Subject: Full-size two-legged humanoid robot for our visitor centres

Hello,

We run exhibition halls and museums, and need a full-size bipedal humanoid robot that greets visitors, talks, points the way and hands things over. We operate the robots ourselves and pay for every repair. Together with our partner venues we'll take 600 a year, at about €70,000 each.

It should stand between 1.5 and 1.9 m tall, walk with hanging arms through doors of 800 mm clear width, and weigh no more than 80 kg. Our motion library expects 28 driven body axes and two five-finger hands. Each hand must carry 2 kg, and the fingertips must reach at least 600 mm from the shoulder.

It works indoors at 10 to 35 °C, on level floors that are mopped daily. Our chargers are for 48 V. Plan on an average draw of 330 W and two hours per charge. One attendant should be able to change the battery in five minutes.

Visitors stand close, so it must suit ISO 13482. A stop button on the body and a wireless stop must each cut the drives' power within 1 s, through two independent channels, and nothing may restart without a deliberate reset.

Our technicians have hand tools and a hoist with two hooks. They should be able to change any limb drive within half a day. We don't want to stock more than eight kinds of drive for the 28 axes.

The maker you'd work with is a precision machining and assembly firm. Tooling has to pay for itself within three years, and final assembly is by hand, two people to a robot.

Kind regards,
Head of Visitor Operations

---

## What a step and a full hand ask of the joints

I work with a robot of 69 kg and 4 kg in its hands, 73 kg in all. It walks with the thigh 20° forward and the knee bent 44°.

- **Knee, on one leg:** the knee is 380 × sin 24° = 155 mm ahead of the ankle. With about 6 kg below it, that gives 67 × 9.81 × 0.155 = 102 N m. If the load moves 30 mm toward the toe, it is 82 N m.
- **Hip roll, on one leg:** the roll axis is 100 mm from the middle, so about 73 × 9.81 × 0.10 = 72 N m.
- **Ankle, at push-off:** 1.2 times the weight at the tip of the sole, 124 mm ahead, gives 859 × 0.124 = 107 N m.
- **Shoulder, arm level:** 2 kg in the palm at 575 mm gives 11 N m. An arm of about 5 kg centred 0.25 m out adds 12 N m, an estimate until one is weighed.

## Spending 28 axes

Six axes a leg, seven an arm and two in the neck make 28. A waist axis would have to come out of a wrist or the neck, where gestures need it. The hips' yaw turns the body instead, and the trunk can be one stiff frame.

## Six kinds of drive

A drive tailored to each joint would mean up to fifteen kinds in the customer's store. I use three sizes of rotary drive, one of them with two ratios:

| Drive | Count | Rated / peak, N m |
|---|---|---|
| Leg, 118 mm across, 25:1 | 6 | 65 / 189 |
| Same, 35:1, for the knee | 2 | 91 / 265 |
| Middle, 80 mm, 36:1 | 10 | 26 / 75 |
| In-line, 60 mm, 100:1 | 4 | 13 / 36 |

Two bought neck servos and four wrist actuators make up the rest. The torque is motor × ratio × efficiency; for the knee, 2.9 × 35 × 0.9 = 91 N m. At 25:1 the knee would have 65 N m, too little for even the easier stance. The bought reducers are rated 100, 30 and 14 N m, and 280, 80 and 36 at peak, and so cover their motors; the in-line's peak only just, so its driver's limit has to be set by measured torque.

The price decides against complete bought actuators. 13,200 rotary drives a year keep lathes busy, so motors, reducers and bearings are bought, and housings, carriers and covers are turned in 6061. A crossed roller bearing carries each flat drive's output. Two pins on a 37 mm circle pass a leg drive's torque to its link: 265 / 0.037 = 7.2 kN each. Both are 8 mm across, but one is a hardened diamond pin with about 36 mm² of section left, which sees 200 MPa of shear. The round one sees 142 MPa, but is drawn as an unhardened ISO 2338 pin; it must become a hardened ISO 8734 one, as must those of the smaller drives.

## Three large drives in one hip

The order is roll, yaw, pitch. An upright yaw drive above the roll axis would run its flange, 59 mm in radius, into the nose of the roll drive, which ends 55.5 mm behind the yaw axis. It would also touch the pelvis plate at 59 mm. Moving the drive forward would lengthen the hip. Leaning the yaw axis 30° forward brings the flange's rear edge to 38 mm, which clears both.

## Keeping weight out of the swinging leg

A drive at the knee is simplest, but its 2.3 kg or so would add 2.3 × 0.36² = 0.30 kg m² about the hip. I put it on the hip pitch axis, and a crank, a 360 mm link and a lever turn the shank one to one.

Crank and lever are 50 mm long. The effective arm is 21 mm with the leg straight and 29 mm at 120°. The driver holds the link to 6 kN, which leaves 127 N m when straight and 172 N m when folded. The link's 12 × 10 mm waist sees 50 MPa and its eyes 75 MPa, against a yield of at least 650, and it buckles at π² × 210,000 × 1,000 / 360² = 16 kN. Urethane rings stop the knee at both ends.

## Two ankle drives that pull together

With one middle drive per axis, the ankle would have 75 N m of pitch against the 107 needed. Two drives across the shank, each with a crank and a rod to the heel, share the work: 149 N m peak in pitch and 104 in roll. They also sit above the ankle, where they swing less.

The foot is a 6 mm S355 plate. Ahead of its cradle it carries 859 N × 82 mm over a section of 533 mm³, or 132 MPa of the 355 at which it yields. On average that leaves room for a stumble, but the peaks at the 20 mm wide cradle and its screw holes, and their fatigue, have to be worked out.

## Arms with the lead inside

Middle drives move shoulder pitch, shoulder roll and elbow. Upper-arm yaw and forearm roll use the in-line drive, which has a 6 mm bore for the lead, so nothing winds round the arm below the shoulder. At the wrist two 200 N linear actuators act on levers of 22 mm for tilt and 16 mm for pitch. The shorter gives 2 × 200 × 0.016 = 6.4 N m, or 4.5 at 45°, against about 2 N m from the load and the hand. The hands are bought.

## Metal without dies, covers with moulds

At 600 to 2,400 of each bracket a year, a casting die would save only roughing, since every bearing and drive seat must still be machined. The trunk's thick plates are milled in 6061, the main leg and arm links in 7075. The roll bracket is sawn from an extrusion and milled. Sheet-metal pieces are laser-cut.

The covers are different: they are large, thin and sculpted, and need little machining. Most are moulded in PC-ABS with 2.5 mm walls and draft; the visor is PC. Elbow, cuff and forearm mouldings fit both arms, so each of their moulds makes at least 1,200 a year.

## Power, leads and stopping

The pack holds 48 × 14.4 = 691 Wh, or 2.1 h at 330 W. It slides in from the back on two rails, onto a floating socket.

Each hip and knee drive has its own fused lead. The ankle pair shares one, and so does each arm. Leads hang in loops at the hips, knees, shoulders, wrists and neck.

Either stop makes the robot crouch, and after 0.9 s opens a contactor and a transistor switch in series. Relays that hold themselves keep both open until the reset key is pressed. I left out holding brakes, which saves mass and cost in 22 drives, but the legs need them.

## Building and repairing it

Each drive is closed, run in and zeroed as a module on the bench. Legs are built aside and bolted to the pelvis, then the trunk frame goes on. The trunk's covers, the head and two lifting eyes follow, and the robot hangs by the eyes while the arms are added. To change a flat drive, a technician takes off the covers, the plug and the screws at its flange and output; the hip pitch's and the knee's also need the outer thigh member off, and the hip roll's needs the yaw drive off, which hides its output screws. An in-line drive comes off with its bracket.

## Check against the brief

- **Height:** met, 1,715 mm with straight legs.
- **Doors:** met standing, 512 mm across the shoulders, and under 600 mm with the arms hanging about 6° outward, which they need for the hands to clear the thighs; the knee drives' brakes will widen that, with 200 mm in hand. The sway of its walk must fit in there too, which has to be tested.
- **Mass:** met at the design figure of 69 kg without brakes, which leaves 11 kg for the twelve of them and a larger pack; the first robot must be weighed.
- **Axes and hands:** met, 28 and two five-finger hands.
- **Reach:** met, 255 + 240 + 189 = 684 mm.
- **2 kg a hand:** to be tested. The shoulder needs about 24 of its 26 N m with the arm level.
- **48 V:** met by the pack; whether the chargers suit lithium-ion has to be asked of the buyer. **330 W and two hours:** to be tested; the pack has 5 % in hand, or 16 W, and the legs' brakes draw power to stay open. If they take more than 1.3 W each, the pack needs more capacity, and ageing cells call for it anyway.
- **Battery change:** to be tested; 4.4 kg and two screws.
- **Stops within 1 s, two channels, reset:** provided, set to 0.9 s; the radio's and the contactor's delays must fit in the last 0.1 s; to be tested.
- **ISO 13482:** missed so far. The legs' brakes have to be sized and fitted in, the cover edges that visitors can touch thickened and rounded, and the gaps and forces where limbs meet worked out; then all of it has to be tested.
- **10 to 35 °C, mopped floors:** to be tested.
- **Drive change in half a day:** to be tested.
- **Kinds of drive:** met, six; seven with brakes at the ankles.
- **Two-hook hoist:** provided, two eyes 184 mm apart. Each carries 338 N and needs a marked working load; upright ropes run only 7 mm from the head, so the buyer's hooks have to be tried there.
- **600 a year, hand assembly, tooling paid back in three years:** the processes are chosen for it; not costed.
- **€70,000:** not costed. In-house drives in few sizes and shared moulds serve it; the legs' brakes add to it.

The trade-offs are mine. Without brakes the robot sinks when power goes, so it must be hung or seated first. A stop among visitors allows neither, so each of the twelve leg drives needs a spring-applied brake, which adds length, mass and cost; the long ankle rods must move outward to clear those of the lower drives. Whether the robot then stays on its feet, even from mid-step, has to be tested on the hoist. A raised arm drops too: a stop must lower it within the 0.9 s, and the blow after a sudden failure has to be worked out, as shoulders and elbows may need brakes. Standing long on one leg exceeds the continuous rating of hip roll (72 against 65 N m), and of the knee when the load is over the ankle, so the motion computer puts the other foot down when either motor's thermistor reads 100 °C. A stalled middle drive at peak current heats its transistors to their limit in about 0.7 s, by estimate, so the driver cuts back to the rated current after 0.5 s, until they have cooled. The joints' full ranges let limbs touch, and the motion computer keeps them apart. A visitor's hand could be crushed there, so it must also leave room for one or, where walking allows none, as between a hanging arm and the thigh, hold the squeeze to what a visitor's hand can bear. Gaps and forces have to be worked out and tested, and may cost some gestures. Some cover edges are thin and need care in finishing. Any that a visitor can touch could cut, so those must be moulded thicker and rounded.

The model that follows has neither the brakes nor the rounded edges yet, nor the hardened round pins, the marked lifting eyes and the larger pack, and I hold back its release for them and the open sums; the rest is software, due before the robot meets visitors.

design.py (build123d, millimetres) builds the pieces and their assembly, and ends with product, the parts list, where each made piece names the folder of its shop programs. Its other words: bodies: what moves as one, the first standing still; joins: how the copies of a body hold; joints: a tree, each at 0 in the pose drawn; stops: copies that meet at the end of a range; loops: pins that close a linkage; couples: gears, screws, belts and cables; cables: drawn only; order: each copy with the way it comes from, and how far; show: about six seconds of the product at work; yearly: how many are made in a year; spec: the ratings, loads, sizes and flows of such a product; drives: what moves each axis; tools: tool points with their payload; balances: it walks, flies, swims or balances. Part 1 of 5:

FILE: design.py
"""Full-size bipedal service humanoid: 28 body axes, two five-finger hands.

A link's pieces are drawn for the left side, in the link's own frame: the origin on its joint, x to the
robot's left, y backward, z up, with the robot standing straight and its arms hanging.
"""
import math
from bisect import bisect
from collections import defaultdict
from functools import cache
from itertools import accumulate
from types import SimpleNamespace as Sizes

from build123d import *


X, Y, Z = Vector(1, 0, 0), Vector(0, 1, 0), Vector(0, 0, 1)
SIDES = {"left": 1, "right": -1}

# ---------------------------------------------------------------- skeleton
THIGH, SHANK, ANKLE_Z = 360, 380, 62
LEG_POSE = {"hip roll": 1, "hip yaw": 0, "hip pitch": 20, "knee": 44, "ankle pitch": 24, "ankle roll": -1}
HIP_X = 100  # the hip roll axes; the yaw axes cross them
YAW_LEAN, YAW_Y, YAW_RISE = 30, 33, 26  # the yaw axis leans forward; where it crosses the roll axis; its drive's seat above that
HIP_AHEAD, HIP_DROP, LEG_OUT = 41, 110, 27  # the hip pitch axis and the leg's middle plane, from that crossing
SHOULDER_X, SHOULDER_Z, SHOULDER_BACK = 200, 1305, 3  # the arm hangs a little behind the pitch axis
UPPER_ARM, FOREARM, NECK_Z = 255, 240, 1478
ARM_AXES = ("shoulder pitch", "shoulder roll", "arm yaw", "elbow", "forearm roll", "wrist tilt", "wrist pitch")
ARM_POSE = {"left": dict(zip(ARM_AXES, (0, 48, 62, 79, -16, -9, 28))), "right": dict(zip(ARM_AXES, (31, 33, 13, 71, -39, 1, -31)))}
RANGES = {"neck yaw": (-60, 60), "neck pitch": (-25, 25), "shoulder pitch": (-60, 170), "shoulder roll": (-10, 130), "arm yaw": (-90, 90), "elbow": (0, 125), "forearm roll": (-90, 90),
          "wrist tilt": (-30, 30), "wrist pitch": (-45, 45), "hip roll": (-20, 35), "hip yaw": (-40, 40), "hip pitch": (-30, 100), "knee": (0, 120), "ankle pitch": (-42, 58), "ankle roll": (-20, 20),
          "finger": (0, 80), "thumb swing": (0, 65), "thumb": (0, 50)}  # from standing straight
# Within these ranges a leg can reach the other, an arm the trunk, and the upper ankle crank a fully folded thigh: the motion computer keeps them apart.


def sin(degrees):
    return math.sin(math.radians(degrees))


def cos(degrees):
    return math.cos(math.radians(degrees))


LEG_DROP = HIP_DROP + THIGH * cos(LEG_POSE["hip pitch"]) + SHANK * cos(LEG_POSE["ankle pitch"])
ROLL_Z = ANKLE_Z + LEG_DROP * cos(LEG_POSE["hip roll"]) - LEG_OUT * sin(LEG_POSE["hip roll"])
YAW_AXIS = Vector(0, -sin(YAW_LEAN), cos(YAW_LEAN))


# ---------------------------------------------------------------- skins
WALL, SEAM, BOND, LINE = 2.5, 0.6, 0.15, 0.5  # of the mouldings; between two of them; a glue line; the depth of a moulded seam or step
UPRIGHT = Plane((0, 0, 0), Z, Y)  # rows: height, x from, x to, front, back, fullness (back, front), parting y
HANGING = Plane((0, 0, 0), -Z, Y)  # the same, by depth under the joint
SIDEWAYS = Plane((0, 0, 0), -Z, X)  # rows: depth, front, back, inner x, outer x, fullness (outer, inner), parting x
LYING = Plane((0, 0, 0), Y, Z)  # rows: y, x from, x to, bottom, top, fullness, parting z


def skin(at, rows, start=None, end=None):
    """A sculpted outside. An end is open, or closed by a dome: (depth, fullness, share of the section that is left flat)."""
    return at, tuple(rows), start, end


def mirrored_rows(rows, mid=0):
    return [(z, -half, half, front, back, n, mid) for z, half, front, back, n in rows]


TRUNK = skin(UPRIGHT, mirrored_rows([(866, 100, -60, 108, (4, 3.6)), (900, 108, -77, 111, (4, 3.4)), (960, 117, -90, 114, (4, 3.1)), (1050, 119, -97, 116, (4, 2.8)), (1135, 127, -100, 118, (4, 2.6)),
                                     (1225, 145, -99, 117, (4, 2.6)), (1290, 148, -96, 112, (3.8, 2.7)), (1378, 146, -93, 106, (3.6, 2.8))]), end=(62, 3, 0.3))
HEAD = skin(UPRIGHT, mirrored_rows([(1424, 50, -84, 56, 2.3), (1446, 64, -93, 68, 2.3), (1470, 73, -97, 76, 2.3), (1505, 80, -100, 83, 2.3), (1552, 85, -102, 90, 2.3), (1660, 84, -100, 90, 2.3)], -4), end=(85, 2.4, 0.06))
NECK = skin(UPRIGHT, mirrored_rows([(1378.5, 80, -62, 67, 2.2), (1382, 77.5, -60.5, 65.5, 2.2), (1388, 67, -57.5, 61, 2.1), (1397, 58, -55, 56, 2), (1410, 54, -53, 53, 2), (1430, 53, -52, 52, 2), (1456, 52, -51, 51, 2)]))
SHOULDER = skin(HANGING, mirrored_rows([(-57, 56, -55, 55, 2.3), (20, 54, -54, 54, 2.3), (60, 48, -48, 48, 2.2), (90, 44, -44, 44, 2.1), (113, 42, -42, 42, 2)]), start=(57, 2.3, 0.06))
ARM = skin(SIDEWAYS, [(114.5, -42, 42, -42, 42, 2, 0), (150, -42, 41, -42, 46, (2.5, 2.1), 0), (190, -45, 43, -45, 52, (4, 2.4), 0), (234, -47, 47, -52, 55, (5.5, 2.8), 0), (286, -47, 47, -52, 54, (5.5, 2.8), 0)])
ELBOW = skin(SIDEWAYS, mirrored_rows([(-46, 35, -26, 24, 3.2), (-28, 42, -37.5, 35, 3.2), (-14, 45, -44.5, 42, 3.2), (0, 46, -46.5, 44, 3.2), (12, 46, -46.5, 44, 3), (36, 41, -42, 41, 2.4), (55, 39.5, -39.5, 39.5, 2.2)]), start=(8, 2, 0.3))
CUFF = skin(SIDEWAYS, mirrored_rows([(42, 44, -44, 44, 2.3), (66, 44, -44, 44, 2.15), (90, 43, -43, 43, 2)]))
FORE = skin(SIDEWAYS, mirrored_rows([(91, 43, -43, 43, 2), (130, 41.5, -40, 40, 2.3), (180, 40, -35, 35, 2.8), (224, 37.5, -30.5, 30.5, 3.1)]))
THIGH_SKIN = skin(SIDEWAYS, [(-82, -71, 73, -86, 93, (5.5, 2.6), -53), (0, -75, 74, -88, 94, (5.5, 2.6), -53), (60, -77, 70, -80, 89, (5, 2.6), -52), (120, -75, 62, -65, 76, (4.5, 2.5), -50),
                             (200, -70, 55, -56, 62, (4.2, 2.5), -43), (290, -65, 50, -48, 50, (4, 2.5), -37), (348, -57, 48, -46, 47, (4, 2.5), -35)], start=(68, 2.9, 0.3))
CHEEK = skin(SIDEWAYS, mirrored_rows([(-72, 48, -48, 48, 3.6), (-30, 47, -47, 47, 3.4), (45, 45, -45, 45, 3)]), end=(45, 2, 0.1))
SHIN = skin(HANGING, mirrored_rows([(-59, 48, -58, 60, 2.6), (25, 49, -58, 60, 2.8), (70, 50, -56, 60, 3), (130, 50, -54, 60, 3.4), (214, 41, -53, 60, 3.2), (290, 32, -39, 60, 3.2), (342, 29, -29, 60, 3.6)], 22), start=(68, 2.4, 0.12))
SHOE = skin(LYING, [(-123, -46, 46, -56, -20, 2.6, -56), (-62, -52, 52, -56, -3, 2.5, -56), (-20, -49, 49, -56, 2, 2.6, -56), (40, -44, 44, -56, -10, 3.4, -56), (114, -43, 43, -56, -10, 4, -56)], start=(48, 2.3, 0.12), end=(36, 2.1, 0.16))

# Flats between two creases: the half of the skin, from and to round its section in degrees, where along it the flat begins, and where it has run out.
FACETS = {TRUNK[1]: (-1, (74, 106), 866, 1240), THIGH_SKIN[1]: (1, (126, 164), 348, -45)}


def section(x, y0, y1, z0, z1, n, mid, slope, side):
    """The outline across the loft: y0 to y1 wide at mid, z0 to z1 high; both halves lean in from mid by the draft."""
    y, half, edges = (y0 + y1) / 2, (y1 - y0) / 2, []
    for high, power, way in zip((z1 - mid, z0 - mid), n, (1, -1)):
        if side == -way:
            continue
        lean = min(slope * abs(high), 0.6 * half)
        turns = [k * math.pi / 200 for k in range(201)]
        rise = [abs(math.sin(t)) ** (2 / power) if 0 < k < 200 else 0 for k, t in enumerate(turns)]
        fine = [(y + (half - lean * r) * math.copysign(abs(math.cos(t)) ** (2 / power), math.cos(t)), mid + high * r) for t, r in zip(turns, rise)]
        run = [0, *accumulate(map(math.dist, fine, fine[1:]))]
        spots = [(i := bisect(run, s := run[-1] * k / 16) - 1, (s - run[i]) / (run[i + 1] - run[i])) for k in range(1, 16)]
        points = [fine[0], *([a + (b - a) * t for a, b in zip(fine[i], fine[i + 1])] for i, t in spots), fine[-1]]
        ways = [Vector(0, -lean, up * high).normalized() * (run[-1] / 16) for up in (1, -1)]
        edges.append(Edge.make_spline([Vector(x, *p) for p in points], ways, parameters=list(range(17)), scale=False))
    return Wire([*edges, Edge.make_line((x, y0, mid), (x, y1, mid))] if side else edges)


def dome(row, depth, power, least):
    """Rows that close the end over depth."""
    x, y0, y1, z0, z1, n, mid = row
    y, shares = (y0 + y1) / 2, [least, *(f for f in (0.2, 0.3, 0.4, 0.5, 0.6, 0.7, 0.8, 0.87, 0.93, 0.97, 0.99, 1) if f > least + 0.05)]
    return [(x + depth * (1 - (1 - f ** power) ** (1 / power)), y + (y0 - y) * f, y + (y1 - y) * f, mid + (z0 - mid) * f, mid + (z1 - mid) * f, n, mid) for f in shares]


def even(rows, count=24):
    """Rows at even steps, on curves that pass through the given ones and never overshoot them."""
    flat = [(*r[:5], *(r[5] if isinstance(r[5], tuple) else (r[5], r[5])), r[6]) for r in rows]
    steps = [math.hypot(b[0] - a[0], max(abs(v - u) for u, v in zip(a[1:5], b[1:5]))) for a, b in zip(flat, flat[1:])]
    rates = [[(v - u) / h for u, v in zip(a, b)] for a, b, h in zip(flat, flat[1:], steps)]
    slopes = [rates[0], *([2 * p * q / (p + q) if p * q > 0 else 0 for p, q in zip(a, b)] for a, b in zip(rates, rates[1:])), rates[-1]]
    out, count = [], min(max(round(sum(steps) / 12), count // 2), 36)
    for i in range(count):
        s, k = i * sum(steps) / (count - 1), 0
        while k < len(steps) - 1 and s > steps[k]:
            s, k = s - steps[k], k + 1
        t, h = s / steps[k], steps[k]
        r = [(1 + 2 * t) * (1 - t) ** 2 * a + t * (1 - t) ** 2 * h * p + t * t * (3 - 2 * t) * b + t * t * (t - 1) * h * q for a, b, p, q in zip(flat[k], flat[k + 1], slopes[k], slopes[k + 1])]
        out.append((*r[:5], (r[5], r[6]), r[7]))
    return out


def laid(form, depth=0.0):
    """The rows of the surface that lies depth under the skin; it runs a little past an open end."""
    _, rows, start, end = form
    near = [(rows[max(k - 1, 0)], rows[min(k + 1, len(rows) - 1)]) for k in range(len(rows))]
    rows = [(r[0], *(r[i] + depth * math.hypot(1, (b[i] - a[i]) / (b[0] - a[0])) * (1 if i % 2 else -1) for i in range(1, 5)), *r[5:]) for r, (a, b) in zip(rows, near)]
    for way, how in ((1, start), (-1, end)):
        first, *rest = rows[::way]
        first = (first[0] + way * (depth if how else -depth / 5), *first[1:])
        rows = ((dome(first, way * (how[0] - depth), *how[1:]) if how else [first]) + rest)[::way]
    return even(rows, 24 + 24 * bool(start or end))


def facet(form, depth, slope):
    """What a skin's flat takes off, down to a depth under it."""
    side, turns, begins, ends = FACETS[form[1]]
    rows, wires = sorted((r for r in laid(form) if (r[0] - ends) * (begins - ends) > 0), key=lambda r: abs(r[0] - begins)), []
    for x, y0, y1, z0, z1, n, mid in [(2 * rows[0][0] - rows[1][0], *(2 * a - b for a, b in zip(rows[0][1:5], rows[1][1:5])), *rows[0][5:]), *rows]:
        high, power = (z1 - mid, 2 / n[0]) if side > 0 else (z0 - mid, 2 / n[1])
        a, b = (Vector(x, (y0 + y1) / 2 + math.copysign(((y1 - y0) / 2 - slope * abs(high) * sin(t) ** power) * abs(cos(t)) ** power, cos(t)), mid + high * sin(t) ** power) for t in turns)
        along = (b - a).normalized()
        out, lift = along.cross(X) * side, 6 * max(1 - abs(x - rows[-1][0]) / 45, 0) ** 2 - depth
        wires.append(form[0] * Wire.make_polygon([p + out * h for p, h in ((a - along * 15, lift), (b + along * 15, lift), (b + along * 15, 25), (a - along * 15, 25))]))
    return Solid.make_loft(wires)


def body(form, depth=0.0, side=0, draft=1.5):
    """The solid inside the surface that lies depth under the skin; side 1 or -1 gives the half beyond the parting."""
    key = (tuple(form[0].x_dir), tuple(form[0].z_dir), *form[1:], depth, side)
    if key not in LOFTED:
        rows = [(*r[:6], r[6] - side * depth / 5) for r in laid(form, depth)]
        near = [(rows[max(k - 1, 0)], rows[min(k + 1, len(rows) - 1)]) for k in range(len(rows))]
        steep = [min(math.hypot(1, max(abs(b[1] - a[1]), abs(b[2] - a[2])) / (b[0] - a[0])), 4) for a, b in near]
        LOFTED[key] = Solid.make_loft([form[0] * section(*r, math.tan(math.radians(draft)) * s, side) for r, s in zip(rows, steep)])
        if form[1] in FACETS and side == FACETS[form[1]][0]:
            LOFTED[key] = (LOFTED[key] - facet(form, depth, math.tan(math.radians(draft)))).solid()
    return LOFTED[key]


LOFTED = {}


# ---------------------------------------------------------------- sketches and features
CLEAR = {2: 2.4, 2.5: 2.9, 3: 3.4, 4: 4.5, 5: 5.5, 6: 6.6, 8: 9}
PITCH = {2: 0.4, 2.5: 0.45, 3: 0.5, 4: 0.7, 5: 0.8, 6: 1, 8: 1.25}
CAP_HEAD = {2: 3.8, 2.5: 4.5, 3: 5.5, 4: 7, 5: 8.5, 6: 10, 8: 13}
LEAD, TIGHT, SLIP = 0.5, 0.015, 0.02  # a lead-in chamfer; interference and play, on the radius
CUT = Mode.SUBTRACT


def polar(radius, angles):
    return [(radius * cos(a), radius * sin(a)) for a in angles]


def spaced(count, first=0.0):
    return [first + 360 * k / count for k in range(count)]


def both_sides(corners):
    """An outline that is symmetric about the second axis, from its right half, bottom to top."""
    return [*corners, *[(-u, *rest) for u, *rest in reversed(corners) if u]]


def joined(bends):
    """The face inside a chain of (arrive, middle, leave) points: arcs with straight lines between them."""
    edges = []
    for (a, m, b), (c, _, _) in zip(bends, bends[1:] + bends[:1]):
        edges += [Edge.make_three_point_arc(a, m, b)] if (a - b).length > 1e-6 else []
        edges += [Edge.make_line(b, c)] if (b - c).length > 1e-6 else []
    face = Face(Wire(edges))
    return face if face.normal_at().Z > 0 else -face


def outline(corners):
    """A polygon; a corner (u, v, r) is rounded."""
    points, bends = [Vector(*c[:2]) for c in corners], []
    for k, p in enumerate(points):
        a, b, r = (points[k - 1] - p).normalized(), (points[(k + 1) % len(points)] - p).normalized(), (*corners[k], 0)[2]
        half = a.get_angle(b) / 2
        bends.append((p + a * (r * cos(half) / sin(half)), p + (a + b).normalized() * (r / sin(half) - r), p + b * (r * cos(half) / sin(half))) if r else (p, p, p))
    return joined(bends)


def belt(circles):
    """The outline that runs anticlockwise round circles (u, v, r); a negative radius is a hollow."""
    normals, bends = [], []
    for (u, v, r), (u2, v2, r2) in zip(circles, circles[1:] + circles[:1]):
        normals.append(math.degrees(math.atan2(v2 - v, u2 - u) - math.acos((r - r2) / math.hypot(u2 - u, v2 - v))))
    for k, (u, v, r) in enumerate(circles):
        sweep = (normals[k] - normals[k - 1]) % 360 if r > 0 else -((normals[k - 1] - normals[k]) % 360)
        bends.append(tuple(Vector(u + r * cos(a), v + r * sin(a)) for a in (normals[k - 1], normals[k - 1] + sweep / 2, normals[k])))
    return joined(bends)


def disc(radius, u=0, v=0):
    return Pos(u, v) * Face(Wire.make_circle(radius))


def hexagon(across):
    return outline(polar(across / 2 / cos(30), spaced(6)))


def panel(u0, u1, v0, v1, r=0):
    return outline([(u0, v0, r), (u1, v0, r), (u1, v1, r), (u0, v1, r)])


def prism(face, axis, lo, hi):
    """A sketch drawn along an axis. Its coordinates: y, z along X; x, z along Y; x, y along Z; or those of a plane."""
    plane, along = (axis, axis.z_dir) if isinstance(axis, Plane) else (Plane.YZ if axis == X else Plane.XZ if axis == Y else Plane.XY, axis)
    return Solid.extrude(Pos(along * lo) * (plane * face), along * (hi - lo))


def pad(face, axis, lo, hi, mode=Mode.ADD):
    add(prism(face, axis, lo, hi), mode=mode)


def pocket(face, axis, lo, hi):
    pad(face, axis, lo, hi, CUT)


def on_plane(plane, spots, height=0.0):
    return [plane.from_local_coords((u, v, height)) for u, v in spots]


def holes(points, along, diameter, depth):
    with Locations([Plane(p, z_dir=along).location for p in points]):
        Cylinder(diameter / 2, depth, align=(Align.CENTER, Align.CENTER, Align.MIN), mode=CUT)


def tapped(points, along, m, depth, blind=True):
    """Threads, at their major diameter; a blind one is drilled two pitches deeper."""
    holes(points, along, m, depth)
    if blind:
        holes(points, along, round((m - PITCH[m]) * 20) / 20, depth + 2 * PITCH[m])


def fitted(points, along, diameter, depth, both=False, lead=LEAD):
    """Holes that fit, with a lead-in at the mouth or at both ends."""
    holes(points, along, diameter, depth)
    mouths = [Plane(p, z_dir=along) for p in points] + [Plane(Vector(p) + along * depth, z_dir=-along) for p in points if both]
    with Locations([mouth.location for mouth in mouths]):
        Cone(diameter / 2 + lead, diameter / 2 - lead, 2 * lead, align=(Align.CENTER, Align.CENTER, Align.MIN), mode=CUT)


def turn(profile):
    """Revolves a profile of (radius, z) about Z; a third value is the corner's chamfer."""
    points, corners = [Vector(*c[:2]) for c in profile], []
    for k, p in enumerate(points):
        c = (*profile[k], 0)[2]
        corners += [p + (q - p).normalized() * c for q in (points[k - 1], points[(k + 1) % len(points)])] if c else [p]
    revolve(Plane.XZ * outline([(p.X, p.Y) for p in corners]), Axis.Z)


def ring(inner, outer, lo, hi):
    with BuildPart() as part:
        turn([(inner, lo), (outer, lo), (outer, hi), (inner, hi)])
    return part.part


def other_hand(part):
    with BuildPart() as mirrored:
        add(part.mirror(Plane.YZ))
    return mirrored.part


def flip(v, s):
    """A point or direction of the left side, on side s."""
    x, y, z = v
    return Vector(s * x, y, z)


def mirrored(plane, s):
    return Plane(flip(plane.origin, s), flip(plane.x_dir, s), flip(plane.z_dir, s))


# ---------------------------------------------------------------- drive modules
# Keyed and latched sockets for power and CAN
LEG_SOCKET = Sizes(name="Leg", length=16, width=16, height=8, pins=[(-6, 3.6), (-6, -3.6)], hole=2.8, plug=14, grams=5, amps="30 A, 60 peak")
ARM_SOCKET = Sizes(name="Arm", length=9, width=10, height=5, pins=[(-3, 2.3), (-3, -2.3)], hole=1.9, plug=8, grams=1, amps="15 A, 30 peak")
UPRIGHT_SOCKET = Sizes(**vars(ARM_SOCKET) | dict(name="Upright", plug=5))  # on an in-line drive
# A flat drive: z = 0 is the face that sits on the link, the output looks along +z. The stator stands on a carrier at the back, with the driver
# behind it under a cover; the rotor reaches over it from the front, and the first stage of the planetary set lies inside both.
# Sizes are radii and z levels. layers: the flanges of front housing, ring gear and rear housing. clock: diameter and length of the dowel
# through them; dowel: of the two that carry the torque, and how far they stand out. rated and peak are the motor's, in N m.
LEG = Sizes(name="Leg", reducer="Leg", flange=59, bolt_circle=54.5, bolts=8, m=4, bolt_length=20, layers=(6, 2, 3), case_angles=spaced(4, 45), case_length=10, clock=(4, 16), nose=44, seat=12, face=16,
            bore=25, race=40, width=13, shoulder=11, seal=(30, 36), hub=6, pilot=9, out_m=6, out_spots=polar(18.5, (0, 50, 130, 180, 230, 310)), dowel=(8, 26, 8), dowel_spots=polar(18.5, (90, 270)),
            gear=-14, stage=25, web=2.2, hat=1.5, stator=(30, 44.3, -41.5, -17.5), phase=(33, 2.5), wall=3, cup=(48.5, 50.5), grooves=7, back=-54.5, board=36, board_circle=32.5, small_m=2.5, rim=2, rim_length=8,
            socket=LEG_SOCKET, sockets=[(33, 0)], shims=dict(outer=(31.5, 40), inner=(25, 30)), ratio=25, efficiency=0.9, rated=2.9, peak=8.4, rpm=2100, crossed="CRBH 5013 UU, 50 x 80 x 13",
            motor="frameless motor 96 x 24, stack 18, with thermistor, 48 V, 2.9 N m, 8.4 peak at 40 A", gears="100 N m, 280 peak", grams=dict(outer=170, inner=120, case=555, carrier=125, sun=25, stator=375, rotor=145))
KNEE_DRIVE = Sizes(**vars(LEG) | dict(reducer="Knee", ratio=35))  # one bent leg carries the robot at about the rated torque
ARM_DRIVE = Sizes(name="Arm", reducer="Arm", flange=40, bolt_circle=36.5, bolts=6, m=3, bolt_length=16, layers=(5.5, 1.5, 2.5), case_angles=spaced(3), case_length=8, clock=(3, 14), nose=30.5, seat=8, face=11,
                  bore=15, race=27.5, width=10, shoulder=6.5, seal=(17.5, 22.5), hub=3.5, pilot=5, out_m=4, out_spots=polar(11, (0, 45, 135, 180, 225, 315)), dowel=(5, 20, 6.5), dowel_spots=polar(11, (90, 270)),
                  gear=-13.5, stage=15.5, web=1.7, hat=1.2, stator=(19, 28, -36.5, -16.5), phase=(21.2, 1.4), wall=2.5, cup=(32, 33.5), grooves=0, back=-47, board=23.5, board_circle=21, small_m=2, rim=1.5, rim_length=6,
                  socket=ARM_SOCKET, sockets=[(21, 5.3), (21, -5.3)], shims=dict(outer=(22.5, 27.5), inner=(15, 19)), ratio=36, efficiency=0.9, rated=0.8, peak=2.3, rpm=3300, crossed="CRBH 3010 UU, 30 x 55 x 10",
                  motor="frameless motor 63 x 20, stack 14, with thermistor, 48 V, 0.8 N m, 2.3 peak at 18 A", gears="30 N m, 80 peak", grams=dict(outer=70, inner=50, case=200, carrier=40, sun=12, stator=158, rotor=60))
# An in-line drive, hollow for the cables: z = 0 is its back, which sits on the knuckle. An inner rotor turns a strain wave set.
INLINE = Sizes(name="Inline", radius=30, room=24, bolt_circle=27, m=3, board_face=8.5, web=(15.5, 23.5), stator=(15, 24, 24, 44), end=44.5, spigot=2.5, flange=50.5, face=64.5, pilot=6.5, tube=(3, 4.5), tube_end=4,
               case_angles=spaced(8, 22.5), foot=Sizes(dowel=(3, 10, 5), dowel_spots=polar(27, (90, 270))),
               out_m=4, out_spots=polar(10, spaced(4, 45)), dowel=(4, 12, 6), dowel_spots=polar(11, (90, 270)), mount=(60, 120, 240, 300), side_screw=19.5, ratio=100, efficiency=0.7, rated=0.19, peak=0.51, rpm=8500)
ROTOR_BEARING = Sizes(bore=6, race=10.5, width=7, shaft=6.005, seat=10.49, collar=7.3)  # 3801-2RS, double row; k5 and N7
# The bearing's outer ring stands proud of its seat by more than its width tolerance, so that a screwed steel ring always squeezes it against the shoulder.
RETAINER = Sizes(inner=9, outer=15.5, thick=1, proud=0.2, m=2, spots=polar(13, spaced(3)), thread=5, room=3.5)
SUN, SUN_FLATS, HUB_FLATS, ROTOR_LEDGE = 7, 7, 7.1, 0.7  # the sun's collar; its hexagon and the hub's; the shoulder that squares the magnets
PILOT_HEIGHT, BOARD, RACE_GAP, SEAL = 2.5, 1.6, 0.25, 4
STEM = Sizes(bar=1.75, end=1.25, seat=4, grip=0.006, play=0.01, room=0.3)  # it carries the output's encoder target through the sun; both ends have a shoulder
# Each ring of a crossed roller bearing is 0 to 0.075 under its width. Its depth is measured once it is pressed in, and a shim of 0.26 to 0.42 is chosen that gives the nip.
SHIM, NIP = 0.3, 0.04
DOWEL_PLAY, SMALL_GRIP = 0.02, 0.01  # a single dowel's hole over or under size; the tight hole of a small dowel
# Of a pair of dowels one is round, and locates; the other is a diamond pin, whose lands only clock. Their pitch may be 0.05 out, and the pilot between them runs clear.
PAIR_PLAY, LAND, PILOT_PLAY = 0.04, 1 / 3, 0.08  # the holes over size; a land's share of the diameter; on the pilot's radius
# Spigots centre a flat drive's ring gear and rear housing; its dowel only clocks them, in slots that point at the axis.
SLOT_TRAVEL = 0.25  # of a pin in its slot, each way
AIR, END_TURNS, COVER, SPIGOT, PAD = 0.4, 3, 1.5, 1.2, 1  # round the rotor; the tooth coils beyond each end of the laminations; the cover's wall; the carrier's spigot and its pads for the board
TAIL, TAIL_ROOM = 1.5, 3.2  # a socket's pin with its solder, under the board; how far round the pin the carrier is hollowed
GROOVE = Sizes(width=1.5, depth=0.6, pitch=3, first=-18)  # between the cooling ribs
# One inductive head on the board's back reads two copper targets, the rotor's round the output's; it has no magnets, and the motor's field doesn't reach it.
# A drive is zeroed on a jig that holds its dowels in line, and its driver keeps the offset; the same dowels clock it on the robot.
ENCODER = Sizes(head=16, thick=3, gap=0.5, disc=9.5, boss=2.75, ring=(10.5, 15.5), target=1.5, hub=4.5, pins=polar(6.8, range(-39, 40, 13)), pin=0.4)
BOARD_ANGLES, BOARD_HOLE, COVER_ANGLES, PIN_PLAY = spaced(3, 60), 5.2, spaced(6, 30), 0.2
PHASE_ANGLES, SENSOR_ANGLES, SENSOR_PIN = (90, 120, 150), (197, 204), 0.6  # as the board, which looks backward, sees them
# A soft pad is squeezed between a middle drive's bridge and its carrier. Half its span, and half that of its curved edges, in degrees
THERMAL_PAD = Sizes(thick=1.5, half=45, curved=40, corner=1)


def wall_levels(d):
    """Back and front of the stator carrier's wall."""
    return d.stator[2] - 0.5 - d.wall, d.stator[2] - 0.5


def stack_levels(d):
    """Back and front of the stator's laminations."""
    return d.stator[2] + END_TURNS, d.stator[3] - END_TURNS


def board_face(d):
    return d.board_face if d is INLINE else wall_levels(d)[0] - PAD


def target_level(d):
    return board_face(d) + ENCODER.thick + ENCODER.gap


def bearing_levels(d):
    back = target_level(d) + ENCODER.hub
    return back, back + ROTOR_BEARING.width


def hub_floor(d):
    """The level at which the sun sits in the rotor hub."""
    return bearing_levels(d)[1] + RETAINER.room + d.web


def shim_level(d):
    """Where the reducer's case and carrier bear on the shims behind the output bearing."""
    return d.shoulder - d.width - SHIM


def bolt_spots(d):
    return polar(d.bolt_circle, spaced(d.bolts, 180 / d.bolts))


def case_spots(d):
    return polar(d.bolt_circle, d.case_angles)


def cover_spots(d):
    return polar(d.cup[0] - 0.6 * d.small_m, COVER_ANGLES)


def motor_pins(d, way=-1):
    """x, y and diameter of the stiff, sleeved pins of the phases and of the winding's thermistor; way is 1 on the board."""
    radius, phase = d.phase
    return [(*spot, size) for angles, size in ((PHASE_ANGLES, phase), (SENSOR_ANGLES, SENSOR_PIN)) for spot in polar(radius, [way * a for a in angles])]


def pin_ways(d, lo, hi):
    for x, y, size in motor_pins(d):
        holes([(x, y, lo)], Z, size + 1.2, hi - lo)


def retainer_threads(d):
    tapped(on_plane(Plane.XY, RETAINER.spots, bearing_levels(d)[1] - RETAINER.proud), -Z, RETAINER.m, RETAINER.thread)


def clock_slot(d):
    """Its width, and the ends of its middle line on the back of the flanges."""
    return d.clock[0] + PAIR_PLAY, [(k * SLOT_TRAVEL - d.bolt_circle, 0, -sum(d.layers)) for k in (-1, 1)]


def flange_holes(d, front=False):
    """For the link's screws, the drive's own screws and its dowel; the front housing holds the last two."""
    thick = sum(d.layers)
    holes(on_plane(Plane.XY, bolt_spots(d)), -Z, CLEAR[d.m], thick)
    holes(on_plane(Plane.XY, case_spots(d)), -Z, 3 if front else CLEAR[3], thick)
    if front:
        holes([(-d.bolt_circle, 0, 0)], -Z, d.clock[0] - SMALL_GRIP, thick)
    else:
        width, ends = clock_slot(d)
        pocket(belt([(x, y, width / 2) for x, y, _ in ends]), Z, -thick, 0)


def clock_hole(d, plane, both=False):
    fitted(on_plane(plane, [(-d.bolt_circle, 0)]), plane.z_dir, d.clock[0] + DOWEL_PLAY, d.seat, both)


def drive_seat(d, plane, depth=None, both=False):
    """In a link: the bore for a drive's nose, the hole for its dowel and the threads for its flange. both: it may sit on either face."""
    fitted([plane.origin], plane.z_dir, 2 * d.nose, d.seat, both)
    clock_hole(d, plane, both)
    tapped(on_plane(plane, bolt_spots(d)), plane.z_dir, d.m, depth or d.seat, blind=bool(depth))


def output_seat(d, plane, thick, sunk=0.0, blind=False):
    """In a link: the bore for an output's pilot, the holes for its dowels, and those for its screws, sunk for their heads."""
    (dowel, _, proud), spots = d.dowel, on_plane(plane, d.dowel_spots)
    fitted([plane.origin], plane.z_dir, 2 * d.pilot, PILOT_HEIGHT + 0.5 if blind else thick)
    if thick > proud + 3:
        fitted(spots, plane.z_dir, dowel + PAIR_PLAY, proud + 0.5)
        holes(spots, plane.z_dir, dowel - 0.2, proud + 1.5)  # the drill goes deeper than the reamer
    else:
        fitted(spots, plane.z_dir, dowel + PAIR_PLAY, thick)
    holes(on_plane(plane, d.out_spots), plane.z_dir, CLEAR[d.out_m], thick)
    if sunk:
        holes(on_plane(plane, d.out_spots, thick), -plane.z_dir, CAP_HEAD[d.out_m] + (1.5 if d is LEG else 0.5), sunk)


def front_housing(d):
    back, shoulder, tip = -d.layers[0], d.shoulder - NIP, d.face - 0.5
    with BuildPart() as housing:
        turn([(d.race - TIGHT, back, LEAD), (d.flange, back, LEAD), (d.flange, 0, LEAD), (d.nose - 2 * SLIP, 0), (d.nose - 2 * SLIP, tip, LEAD), (d.seal[1], tip, LEAD), (d.seal[1], shoulder), (d.race - TIGHT, shoulder)])
        flange_holes(d, front=True)
    return housing.part


def output_flange(d):
    boss, shoulder, tip, thick = d.seal[0], d.shoulder - NIP, d.face + PILOT_HEIGHT, d.face - d.hub
    with BuildPart() as flange:
        turn([(STEM.end, d.hub), (d.bore + TIGHT / 2, d.hub, LEAD), (d.bore + TIGHT / 2, shoulder), (boss, shoulder, LEAD), (boss, d.face, LEAD), (d.pilot - PILOT_PLAY, d.face), (d.pilot - PILOT_PLAY, tip, LEAD),
              (STEM.end, tip)])
        holes(on_plane(Plane.XY, d.out_spots, d.face), -Z, CLEAR[d.out_m], thick)
        fitted(on_plane(Plane.XY, d.dowel_spots, d.face), -Z, d.dowel[0] - DOWEL_PLAY, thick)
    return flange.part


def encoder_stem(d, stock=0.0):
    """Its front end is pressed into the output flange up to the shoulder; the target sits against the other shoulder."""
    tip, pressed, free = target_level(d), STEM.end + STEM.grip + stock, STEM.end - STEM.play + stock
    with BuildPart() as stem:
        turn([(0, tip), (free, tip, 0.2 + stock), (free, tip + STEM.seat), (STEM.bar, tip + STEM.seat), (STEM.bar, d.hub), (pressed, d.hub), (pressed, d.hub + STEM.seat, 0.3 + stock), (0, d.hub + STEM.seat)])
    return stem.part


def carrier_blank(d):
    """A stator carrier as it is turned, with a ridge where the board's pads will be."""
    (back, front), (low, high), (seat, rim, *_), (lo, hi), b = wall_levels(d), bearing_levels(d), d.stator, stack_levels(d), ROTOR_BEARING
    ridge, bore, recess, ledge, face = (d.board_circle - d.small_m - 0.5, d.board + 0.5 - SLIP), d.stage + d.hat + 2 * AIR, ENCODER.head + 0.5, seat + 0.8, high - RETAINER.proud
    with BuildPart() as carrier:
        turn([(recess, back), (ridge[0], back), (ridge[0], back - PAD), (ridge[1], back - PAD), (ridge[1], back), (d.cup[1], back, 0.3), (d.cup[1], front - SPIGOT, 0.3), (rim + AIR - SLIP, front - SPIGOT),
              (rim + AIR - SLIP, front, 0.3), (ledge, front), (ledge, lo), (seat - SLIP, lo), (seat - SLIP, hi, LEAD), (bore, hi), (bore, face), (b.seat, face, LEAD), (b.seat, low),
              (b.race - 1.5, low), (b.race - 1.5, low - 1), (recess, low - 1)])
    return carrier.part


def stator_carrier(d):
    back, front = wall_levels(d)
    x, y = (socket_at + pin + TAIL_ROOM for socket_at, pin in zip(d.sockets[0], d.socket.pins[0]))
    with BuildPart() as carrier:
        add(carrier_blank(d))
        pocket(panel(0, x, -y, y, TAIL_ROOM), Z, back - PAD, front - 1)  # the sockets' solder joints lie at least 1 clear
        pocket(disc(d.cup[1]).cut(*(Rot(0, 0, a) * panel(ENCODER.head, d.flange, -3, 3) for a in BOARD_ANGLES)), Z, back - PAD, back)  # the pads centre the cover too
        tapped(on_plane(Plane.XY, polar(d.board_circle, BOARD_ANGLES), back - PAD), Z, d.small_m, PAD + d.wall, blind=False)
        holes(on_plane(Plane.XY, cover_spots(d), back), Z, CLEAR[d.small_m], d.wall)
        pin_ways(d, back, front)
        retainer_threads(d)
    return carrier.part


def hub_blank(d):
    """A rotor hub before it is broached: a hat, whose brim carries the magnets."""
    (low, high), b, floor = bearing_levels(d), ROTOR_BEARING, hub_floor(d)
    rim, inner, brim, end = d.stator[1] + AIR - SLIP, d.stage + AIR, d.gear - AIR, target_level(d) + ENCODER.target + 0.5
    with BuildPart() as hub:
        turn([(SUN_FLATS / 2, end), (b.bore - SLIP, end, 0.3), (b.bore - SLIP, low - 0.5), (b.shaft, low + 0.5), (b.shaft, high), (b.collar, high), (b.collar, floor - d.web), (inner + d.hat, floor - d.web, LEAD),
              (inner + d.hat, brim - d.web), (rim, brim - d.web, 0.3), (rim, brim - ROTOR_LEDGE), (rim + 2, brim - ROTOR_LEDGE), (rim + 2, brim), (inner, brim), (inner, floor), (SUN_FLATS / 2, floor)])
    return hub.part


def rotor_hub(d):
    with BuildPart() as hub:
        add(hub_blank(d))
        pocket(hexagon(HUB_FLATS), Z, d.back, 0)
    return hub.part


def lip_levels(d):
    """Back and front of the rear housing's lip, to which carrier and cover are screwed."""
    return wall_levels(d)[1] - SPIGOT, stack_levels(d)[0] - 0.5


def housing_blank(d):
    """A rear housing before it is grooved."""
    front, back, (inner, outer), (end, lip), mouth = -sum(d.layers[:2]), -sum(d.layers), d.cup, lip_levels(d), d.stator[1] + AIR
    with BuildPart() as housing:
        turn([(inner, front, LEAD), (d.flange, front, LEAD), (d.flange, back, LEAD), (outer, back), (outer, end, 0.3), (mouth, end, 0.3), (mouth, lip), (inner, lip)])
    return housing.part


def groove_levels(d):
    return [GROOVE.first - GROOVE.pitch * k for k in range(d.grooves)]


def rear_housing(d):
    end, lip = lip_levels(d)
    with BuildPart() as housing:
        add(housing_blank(d))
        for z in groove_levels(d):
            pocket(disc(d.flange) - disc(d.cup[1] - GROOVE.depth), Z, z, z + GROOVE.width)
        flange_holes(d)
        tapped(on_plane(Plane.XY, cover_spots(d), end), Z, d.small_m, lip - end, blind=False)
    return housing.part


def rear_cover(d):
    face, inner = wall_levels(d)[0], d.board + 0.5
    (mouth, aside), rim, outer = d.sockets[0], face - d.rim, inner + 2
    with BuildPart() as cover:
        turn([(inner, face, 0.3), (d.cup[1], face, 0.3), (d.cup[1], rim, 1), (outer, rim), (outer, d.back, 1.5), (0, d.back), (0, d.back + COVER), (inner, d.back + COVER)])
        holes(on_plane(Plane.XY, cover_spots(d), face), -Z, CLEAR[d.small_m], d.rim)
        pocket(panel(mouth - d.socket.length - 1.5, d.flange, -aside - d.socket.width / 2 - 0.7, aside + d.socket.width / 2 + 0.7, 3.2), Z, d.back, rim - 0.5)  # for the sockets
    return cover.part


def driver_board(d):
    """Its parts are on top, toward the cover."""
    with BuildPart() as board:
        pad(disc(d.board), Z, 0, BOARD)
        holes([(0, 0, 0)], Z, 2 * BOARD_HOLE, BOARD)
        holes([(x + u, y + v, 0) for x, y in d.sockets for u, v in d.socket.pins], Z, d.socket.hole, BOARD)
        holes(on_plane(Plane.XY, polar(d.board_circle, BOARD_ANGLES)), Z, d.small_m + 0.2, BOARD)
        holes(on_plane(Plane.XY, ENCODER.pins), Z, ENCODER.pin + PIN_PLAY, BOARD)
        for x, y, size in motor_pins(d, 1):
            holes([(x, y, 0)], Z, size + PIN_PLAY, BOARD)
    return board.part


def thermal_pad_corners():
    """A piece of a ring, round the encoder head and under the three half bridges."""
    p, middle, radii = THERMAL_PAD, -PHASE_ANGLES[1], (ENCODER.head + 0.5, ARM_DRIVE.board)
    inner, outer = ([(*polar(r / cos(p.half - p.curved), [middle + k * p.half])[0], p.corner) if k else (*polar(r / cos(p.curved), [middle])[0], r) for k in (-1, 0, 1)] for r in radii)
    return [*outer, *reversed(inner)]


def thermal_pad_holes():
    return [(x, y, size + PIN_PLAY) for x, y, size in motor_pins(ARM_DRIVE)[:len(PHASE_ANGLES)]]


def make_thermal_pad():
    """Its sticky face lies on the carrier, at z = 0; the phases' pins locate it."""
    with BuildPart() as part:
        pad(outline(thermal_pad_corners()), Z, -THERMAL_PAD.thick, 0)
        for x, y, size in thermal_pad_holes():
            holes([(x, y, 0)], -Z, size, THERMAL_PAD.thick)
    return part.part


def parting(bore, race):
    """The radius between a bearing's two rings."""
    return bore + 0.4 * (race - bore)


def carrier_back(d):
    """Between this level and the case's floor lies the output stage."""
    return shim_level(d) - 1


def reducer_case(d):
    face, end, mouth, room = shim_level(d), hub_floor(d) + AIR, parting(d.bore, d.race) + RACE_GAP / 2, carrier_back(d) - RACE_GAP
    front, back, spigot = -d.layers[0], -sum(d.layers[:2]), d.cup[0] - SLIP / 2
    with BuildPart() as case:
        turn([(mouth, face), (d.race - SLIP, face, 0.3), (d.race - SLIP, front), (d.flange, front), (d.flange, back), (spigot, back), (spigot, back - 2, 0.3), (d.race, back - 2), (d.race, d.gear), (d.stage, d.gear),
              (d.stage, end, LEAD), (SUN + RACE_GAP, end), (SUN + RACE_GAP, room), (mouth, room)])
        flange_holes(d)
    return case.part


def reducer_carrier(d):
    face, back, rim, (dowel, length, proud) = shim_level(d), carrier_back(d), parting(d.bore, d.race) - RACE_GAP / 2, d.dowel
    (round_spot, (x, y)), half, floor, bore = d.dowel_spots, (dowel + PAIR_PLAY) / 2, d.face + proud - length, STEM.bar + STEM.room
    with BuildPart() as carrier:
        turn([(bore, d.hub), (d.bore - SLIP, d.hub, 0.3), (d.bore - SLIP, face), (rim, face), (rim, back), (bore, back)])
        tapped(on_plane(Plane.XY, d.out_spots, d.hub), -Z, d.out_m, d.hub - back, blind=False)
        pocket(disc(half, *round_spot), Z, floor, d.hub)
        pocket(belt([(x, y - SLOT_TRAVEL, half), (x, y + SLOT_TRAVEL, half)]), Z, floor, d.hub)  # a slot for the diamond pin's round shank
    return carrier.part


def reducer_sun(d):
    with BuildPart() as sun:
        pad(disc(SUN), Z, hub_floor(d), carrier_back(d) - 2 * RACE_GAP)
        pad(hexagon(SUN_FLATS), Z, bearing_levels(d)[0], hub_floor(d))
        chamfer(sun.edges().group_by(Axis.Z)[0], LEAD)
        pocket(disc(STEM.bar + STEM.room), Z, d.back, 0)
    return sun.part


def terminal_pins(d, lo, hi):
    for x, y, size in motor_pins(d):
        pad(disc(size / 2, x, y), Z, lo - BOARD - 0.5, hi)


def stator(d):
    """Laminations, and the potted end windings at both ends; the rear ones carry the pins."""
    (inner, outer, lo, hi), (back, front) = d.stator, stack_levels(d)
    root, crest = inner + 1, outer - (2 if d is INLINE else 1)
    with BuildPart() as part:
        turn([(inner, back), (root, back), (root, lo), (crest, lo, 1), (crest, back), (outer, back), (outer, front), (crest, front), (crest, hi, 1), (root, hi, 1), (root, front), (inner, front)])
        terminal_pins(ARM_DRIVE if d is INLINE else d, board_face(d), lo + 1)
    return part.part


def races(bore, race, lo, width):
    """Inner and outer ring of a bearing."""
    middle = parting(bore, race)
    return ring(bore, middle - RACE_GAP / 2, lo, lo + width), ring(middle + RACE_GAP / 2, race, lo, lo + width)


def output_races(d):
    return races(d.bore, d.race, d.shoulder - d.width, d.width)


def shim(d, behind):
    """behind: the bearing's inner or outer ring."""
    inner, outer = d.shims[behind]
    return ring(inner + 0.05, outer - 0.1, shim_level(d), shim_level(d) + SHIM)


def output_seal(d):
    """It stops on the bearing's outer ring; its rubber case is 0.2 larger than the bore."""
    lip, case, lo, hi = d.seal[0] - 0.1, d.seal[1] + 0.1, d.shoulder, d.shoulder + SEAL
    with BuildPart() as seal:
        turn([(case - 1.5, lo), (case, lo, 0.3), (case, hi), (lip + 1, hi), (lip, lo + 1.2), (lip + 0.8, lo + 0.4), (lip + 2, lo + 0.4), (lip + 2, hi - 1.2), (case - 1.5, hi - 1.2)])
    return seal.part


def rotor(d):
    """Magnets in their steel ring."""
    return ring(d.stator[1] + AIR, d.cup[0] - 1.1, stack_levels(d)[0], d.gear - AIR - ROTOR_LEDGE)


def make_leg_front_housing():
    return front_housing(LEG)


def make_leg_output_flange():
    return output_flange(LEG)


def make_leg_encoder_stem():
    return encoder_stem(LEG)


def make_leg_stator_carrier():
    return stator_carrier(LEG)


def make_leg_rotor_hub():
    return rotor_hub(LEG)


def make_leg_rear_housing():
    return rear_housing(LEG)


def make_leg_rear_cover():
    return rear_cover(LEG)


def make_leg_driver_board():
    return driver_board(LEG)


def make_leg_reducer_case():
    return reducer_case(LEG)


def make_leg_reducer_carrier():
    return reducer_carrier(LEG)


def make_leg_reducer_sun():
    return reducer_sun(LEG)


def make_knee_reducer_case():
    return reducer_case(KNEE_DRIVE)


def make_knee_reducer_carrier():
    return reducer_carrier(KNEE_DRIVE)


def make_knee_reducer_sun():
    return reducer_sun(KNEE_DRIVE)


def make_leg_stator():
    return stator(LEG)


def make_leg_rotor():
    return rotor(LEG)


def make_leg_output_seal():
    return output_seal(LEG)


def make_leg_inner_shim():
    return shim(LEG, "inner")


def make_leg_outer_shim():
    return shim(LEG, "outer")


def make_leg_output_bearing_inner():
    return output_races(LEG)[0]


def make_leg_output_bearing_outer():
    return output_races(LEG)[1]


def make_arm_front_housing():
    return front_housing(ARM_DRIVE)


def make_arm_output_flange():
    return output_flange(ARM_DRIVE)


def make_arm_encoder_stem():
    return encoder_stem(ARM_DRIVE)


def make_arm_stator_carrier():
    return stator_carrier(ARM_DRIVE)


def make_arm_rotor_hub():
    return rotor_hub(ARM_DRIVE)


def make_arm_rear_housing():
    return rear_housing(ARM_DRIVE)


def make_arm_rear_cover():
    return rear_cover(ARM_DRIVE)


def make_arm_driver_board():
    return driver_board(ARM_DRIVE)


def make_arm_reducer_case():
    return reducer_case(ARM_DRIVE)


def make_arm_reducer_carrier():
    return reducer_carrier(ARM_DRIVE)


def make_arm_reducer_sun():
    return reducer_sun(ARM_DRIVE)


def make_arm_stator():
    return stator(ARM_DRIVE)


def make_arm_rotor():
    return rotor(ARM_DRIVE)


def make_arm_output_seal():
    return output_seal(ARM_DRIVE)


def make_arm_inner_shim():
    return shim(ARM_DRIVE, "inner")


def make_arm_outer_shim():
    return shim(ARM_DRIVE, "outer")


def make_arm_output_bearing_inner():
    return output_races(ARM_DRIVE)[0]


def make_arm_output_bearing_outer():
    return output_races(ARM_DRIVE)[1]

def make_inline_housing():
    d, b, (dowel, length, proud) = INLINE, ROTOR_BEARING, INLINE.foot.dowel
    ledge, face, dowels = stack_levels(d)[0], d.web[1] - RETAINER.proud, on_plane(Plane.XY, d.foot.dowel_spots)
    with BuildPart() as housing:
        turn([(d.room, 0, LEAD), (d.radius, 0, LEAD), (d.radius, d.end, LEAD), (d.room + SLIP, d.end, LEAD), (d.room + SLIP, ledge), (d.room - 1, ledge), (d.room - 1, face),
              (b.seat, face, LEAD), (b.seat, d.web[0] + 1), (b.race - 1.5, d.web[0] + 1), (b.race - 1.5, d.web[0]), (d.room, d.web[0])])
        tapped(on_plane(Plane.XY, polar(d.bolt_circle, d.mount)), Z, d.m, 9)
        fitted(dowels, Z, dowel - SMALL_GRIP, length - proud, lead=0.3)
        holes(dowels, Z, dowel - 0.25, length - proud + 1)  # the drill goes deeper than the reamer
        tapped(on_plane(Plane.XY, case_spots(d), d.end), -Z, d.m, 7.5)
        retainer_threads(d)
        tapped(on_plane(Plane.XY, polar(ARM_DRIVE.board_circle, BOARD_ANGLES), d.web[0]), Z, ARM_DRIVE.small_m, d.web[1] - d.web[0], blind=False)
        pin_ways(ARM_DRIVE, *d.web)
        for s in (1, -1):
            tapped([(s * d.radius, 0, d.side_screw)], X * -s, 3, 6.5)  # for the shells
    return housing.part


def make_inline_shaft():
    d, b, (low, high), bore = INLINE, ROTOR_BEARING, bearing_levels(INLINE), INLINE.tube[1] + 0.25
    end, seat = target_level(d) + ENCODER.target + 0.5, stack_levels(d)[0]
    with BuildPart() as shaft:
        turn([(bore, end), (b.bore - SLIP, end, 0.3), (b.bore - SLIP, low - 0.5), (b.shaft, low + 0.5), (b.shaft, high), (b.collar, high), (b.collar, seat), (b.bore - SLIP, seat),
              (b.bore - SLIP, d.flange + 2.5, 0.3), (bore, d.flange + 2.5)])
    return shaft.part


def make_cable_tube():
    """One shoulder stops on the output, and the encoder target on the other."""
    (inner, outer), start, end = INLINE.tube, INLINE.board_face - BOARD - 1, INLINE.face + 9  # it lines the next link's hole too
    seat, back, front = INLINE.tube_end - SLIP / 2, target_level(INLINE) + ENCODER.target, INLINE.flange + 3
    with BuildPart() as tube:
        turn([(inner, start, 0.3), (seat, start, 0.3), (seat, back), (outer, back), (outer, front), (seat, front), (seat, end, 0.3), (inner, end, 0.3)])
    return tube.part


def make_strain_wave_case():
    """Its spigot centres it in the bore that is turned with the shaft's bearing seat."""
    d = INLINE
    spigot, back = d.room + SLIP / 2, d.end - d.spigot
    with BuildPart() as case:
        turn([(15.25, d.end), (d.room - 1.6, d.end), (d.room - 1.6, back), (spigot, back, 0.3), (spigot, d.end), (d.radius, d.end), (d.radius, d.flange), (d.room - 0.2, d.flange), (d.room - 0.2, d.face - 1, LEAD),
              (18.25, d.face - 1), (18.25, d.flange + 2.75), (15.25, d.flange + 2.75)])
        holes(on_plane(Plane.XY, case_spots(d), d.end), Z, CLEAR[d.m], d.flange - d.end)
    return case.part


def make_strain_wave_output():
    d = INLINE
    with BuildPart() as output:
        turn([(d.tube_end, d.flange + 3, 0.2), (18, d.flange + 3), (18, d.face), (d.pilot - PILOT_PLAY, d.face), (d.pilot - PILOT_PLAY, d.face + PILOT_HEIGHT, LEAD), (d.tube_end, d.face + PILOT_HEIGHT)])
        holes(on_plane(Plane.XY, d.dowel_spots, d.face), -Z, d.dowel[0] - DOWEL_PLAY, d.dowel[1] - d.dowel[2])
        tapped(on_plane(Plane.XY, d.out_spots, d.face), -Z, d.out_m, 9, blind=False)
    return output.part


def make_wave_generator():
    return ring(ROTOR_BEARING.bore, 15, INLINE.end + 1, INLINE.flange + 2.5)


def make_inline_stator():
    return stator(INLINE)


def make_inline_rotor():
    return ring(ROTOR_BEARING.bore, INLINE.stator[0] - AIR, *stack_levels(INLINE))


def make_rotor_bearing_inner():
    return races(ROTOR_BEARING.bore, ROTOR_BEARING.race, 0, ROTOR_BEARING.width)[0]


def make_rotor_bearing_outer():
    return races(ROTOR_BEARING.bore, ROTOR_BEARING.race, 0, ROTOR_BEARING.width)[1]


def make_rotor_bearing_retainer():
    with BuildPart() as retainer:
        pad(disc(RETAINER.outer) - disc(RETAINER.inner), Z, 0, RETAINER.thick)
        holes(on_plane(Plane.XY, RETAINER.spots), Z, CLEAR[RETAINER.m], RETAINER.thick)
    return retainer.part


def make_encoder_head():
    """It hangs under the board."""
    with BuildPart() as head:
        pad(disc(ENCODER.head) - disc(BOARD_HOLE), Z, -ENCODER.thick, 0)
        for spot in ENCODER.pins:
            pad(disc(ENCODER.pin / 2, *spot), Z, 0, BOARD + 0.5)
    return head.part


def make_rotor_encoder_ring():
    """Its hub shuts the rotor bearing's inner ring in."""
    (inner, outer), b, floor, top = ENCODER.ring, ROTOR_BEARING, ENCODER.target + 0.5, ENCODER.hub - 1.3
    with BuildPart() as target:
        turn([(inner, 0), (outer, 0), (outer, top), (b.collar, top), (b.collar, ENCODER.hub), (b.bore, ENCODER.hub, 0.3), (b.bore, floor), (inner, floor)])
    return target.part


def make_output_encoder_disc():
    with BuildPart() as target:
        turn([(STEM.end, 0), (ENCODER.disc, 0), (ENCODER.disc, ENCODER.target), (ENCODER.boss, ENCODER.target), (ENCODER.boss, STEM.seat), (STEM.end, STEM.seat)])
    return target.part


def make_output_encoder_ring():
    """Its hub reaches back into the head's bore."""
    bore, hub, back = INLINE.tube_end, BOARD_HOLE - AIR, ENCODER.target - STEM.seat
    with BuildPart() as target:
        turn([(bore, back), (hub, back), (hub, 0), (ENCODER.disc, 0), (ENCODER.disc, ENCODER.target), (bore, ENCODER.target, 0.2)])
    return target.part


def make_board_spacer():
    return ring(1.1, 2, 0, INLINE.web[0] - INLINE.board_face)


def mouth_of(kind):
    """Where a plug enters a socket that stands on z = 0."""
    return Plane((-kind.length / 2, 0, kind.height), Y, Z) if kind is UPRIGHT_SOCKET else Plane((0, 0, kind.height / 2), Y, X)


def keyed(kind, more=0.0):
    u, v = kind.width / 2 - 1.2 + more, kind.height / 2 - 0.8 + more
    return outline([(-u, -v), (u - 1.2, -v), (u, 1.2 - v), (u, v - 1.2), (u - 1.2, v), (-u, v)])


def socket(kind):
    with BuildPart() as part:
        pad(panel(-kind.length, 0, -kind.width / 2, kind.width / 2, 1), Z, 0, kind.height)
        for x, y in kind.pins:
            pad(disc((kind.hole - PIN_PLAY) / 2, x, y), Z, -BOARD - TAIL, 0)
        pocket(keyed(kind), mouth_of(kind), -3.5, 0)
    return part.part


def plug(kind):
    with BuildPart() as part:
        pad(panel(-kind.width / 2, kind.width / 2, 0.2 - kind.height / 2, kind.height / 2 - 0.2, 1), Z, 0, kind.plug)
        pad(keyed(kind, SLIP), Z, -3.3, 0)
    return part.part


def make_leg_socket():
    return socket(LEG_SOCKET)


def make_arm_socket():
    return socket(ARM_SOCKET)


def make_upright_socket():
    return socket(UPRIGHT_SOCKET)


def make_leg_plug():
    return plug(LEG_SOCKET)


def make_arm_plug():
    return plug(ARM_SOCKET)


def make_upright_plug():
    return plug(UPRIGHT_SOCKET)


# ---------------------------------------------------------------- trunk frame
FRAME_X, SIDE_PLATE, FRAME_FRONT, FRAME_BACK = 100, 8, -50, 78
FLOOR, TRAY, TOP = (965, 975), (1100, 1108), (1348, 1356)
PELVIS, KEEL, FRONT_PLATE = (92, 104), 6, 3
RING_L, RING_M = LEG.flange + 1, ARM_DRIVE.flange + 1
EYE_X, EYE_PAD, EYE_Z = 92, 1364, 1418
EDGE_X = FRAME_X - SIDE_PLATE / 2
ROLL_SEAT = Plane((HIP_X, PELVIS[1], ROLL_Z), -X, -Y)
SHOULDER_SEAT = Plane((FRAME_X - SIDE_PLATE, 0, SHOULDER_Z), -Z, X)
KEEL_BACK, KEEL_TOP, PELVIS_TOP = (865, 900, 940), (-20, 20, 60), (-55, -25, 25, 55)  # screws
SIDE_FOOT, SIDE_HEAD, SIDE_TRAY, SIDE_FRONT = (-35, 10, 62), (-32, 38), (0, 55), (1000, 1092, 1325)
BACK_SCREWS, WAIST_SCREWS, SOCKET_SCREW = (1125, 1290), (1000, 1040), 41.5
FAN = Sizes(y=18, z=1062, size=40, thick=10, holes=16)  # both blow from left to right, over the motion computer and the power board
CHEST_BOSSES = [(s * 75, z) for s in (1, -1) for z in (1078, 1250)]
BELLY_BOSSES = [(s * x, z) for s in (1, -1) for x, z in ((82, 1020), (20, 935))]
COLLAR_BOSSES, NECK_BOSSES = [(s * 45, -26) for s in (1, -1)], [(s * 68, 8) for s in (1, -1)]
SERVO = Sizes(radius=23, length=36, face=40, back=polar(18, spaced(4, 45)), out=polar(9, spaced(4, 45)))
POWER_BOARD = Sizes(x=90, y=(-47, 52), screws=[(x, y) for x in (85, -85) for y in (-42, 2)] + [(0, 46), (-14, -20)], lift=15,
                    plugs={"pack": (0, -39), "pack data": (-20, -41), "stop": (-36, -41), "radio": (-69.5, -41), "head": (21, -41), "blowers": (41, -41), "fan": (53, -41), "resistor": (68, -41), "thermostat": (71, -7),
                           "converter": (-28, -26), "motion computer": (-24, 7), "arm": (82, -30), "hip pitch": (14, 21), "knee": (32, 21), "hip roll": (50, 21), "hip yaw": (68, 21), "ankle": (82, 21)})
FUSE_PEG = Sizes(d=2.4, beyond=19, leads=("hip pitch", "knee", "hip roll", "hip yaw"))  # of the ATO fuse holders, in line with their sockets' plus pins
IMU = Sizes(at=(0, 0), screws=(-17, 17))
# Air comes in at the left grille; two blowers drive it through the main computer's heat sink, and a hood leads it out of the right grille.
COMPUTER = Sizes(x=48, z=(1100, 1210), thick=34, tunnel=(1112, 1200), screws=[(x, z) for x in (40, -40) for z in (1106, 1205)])
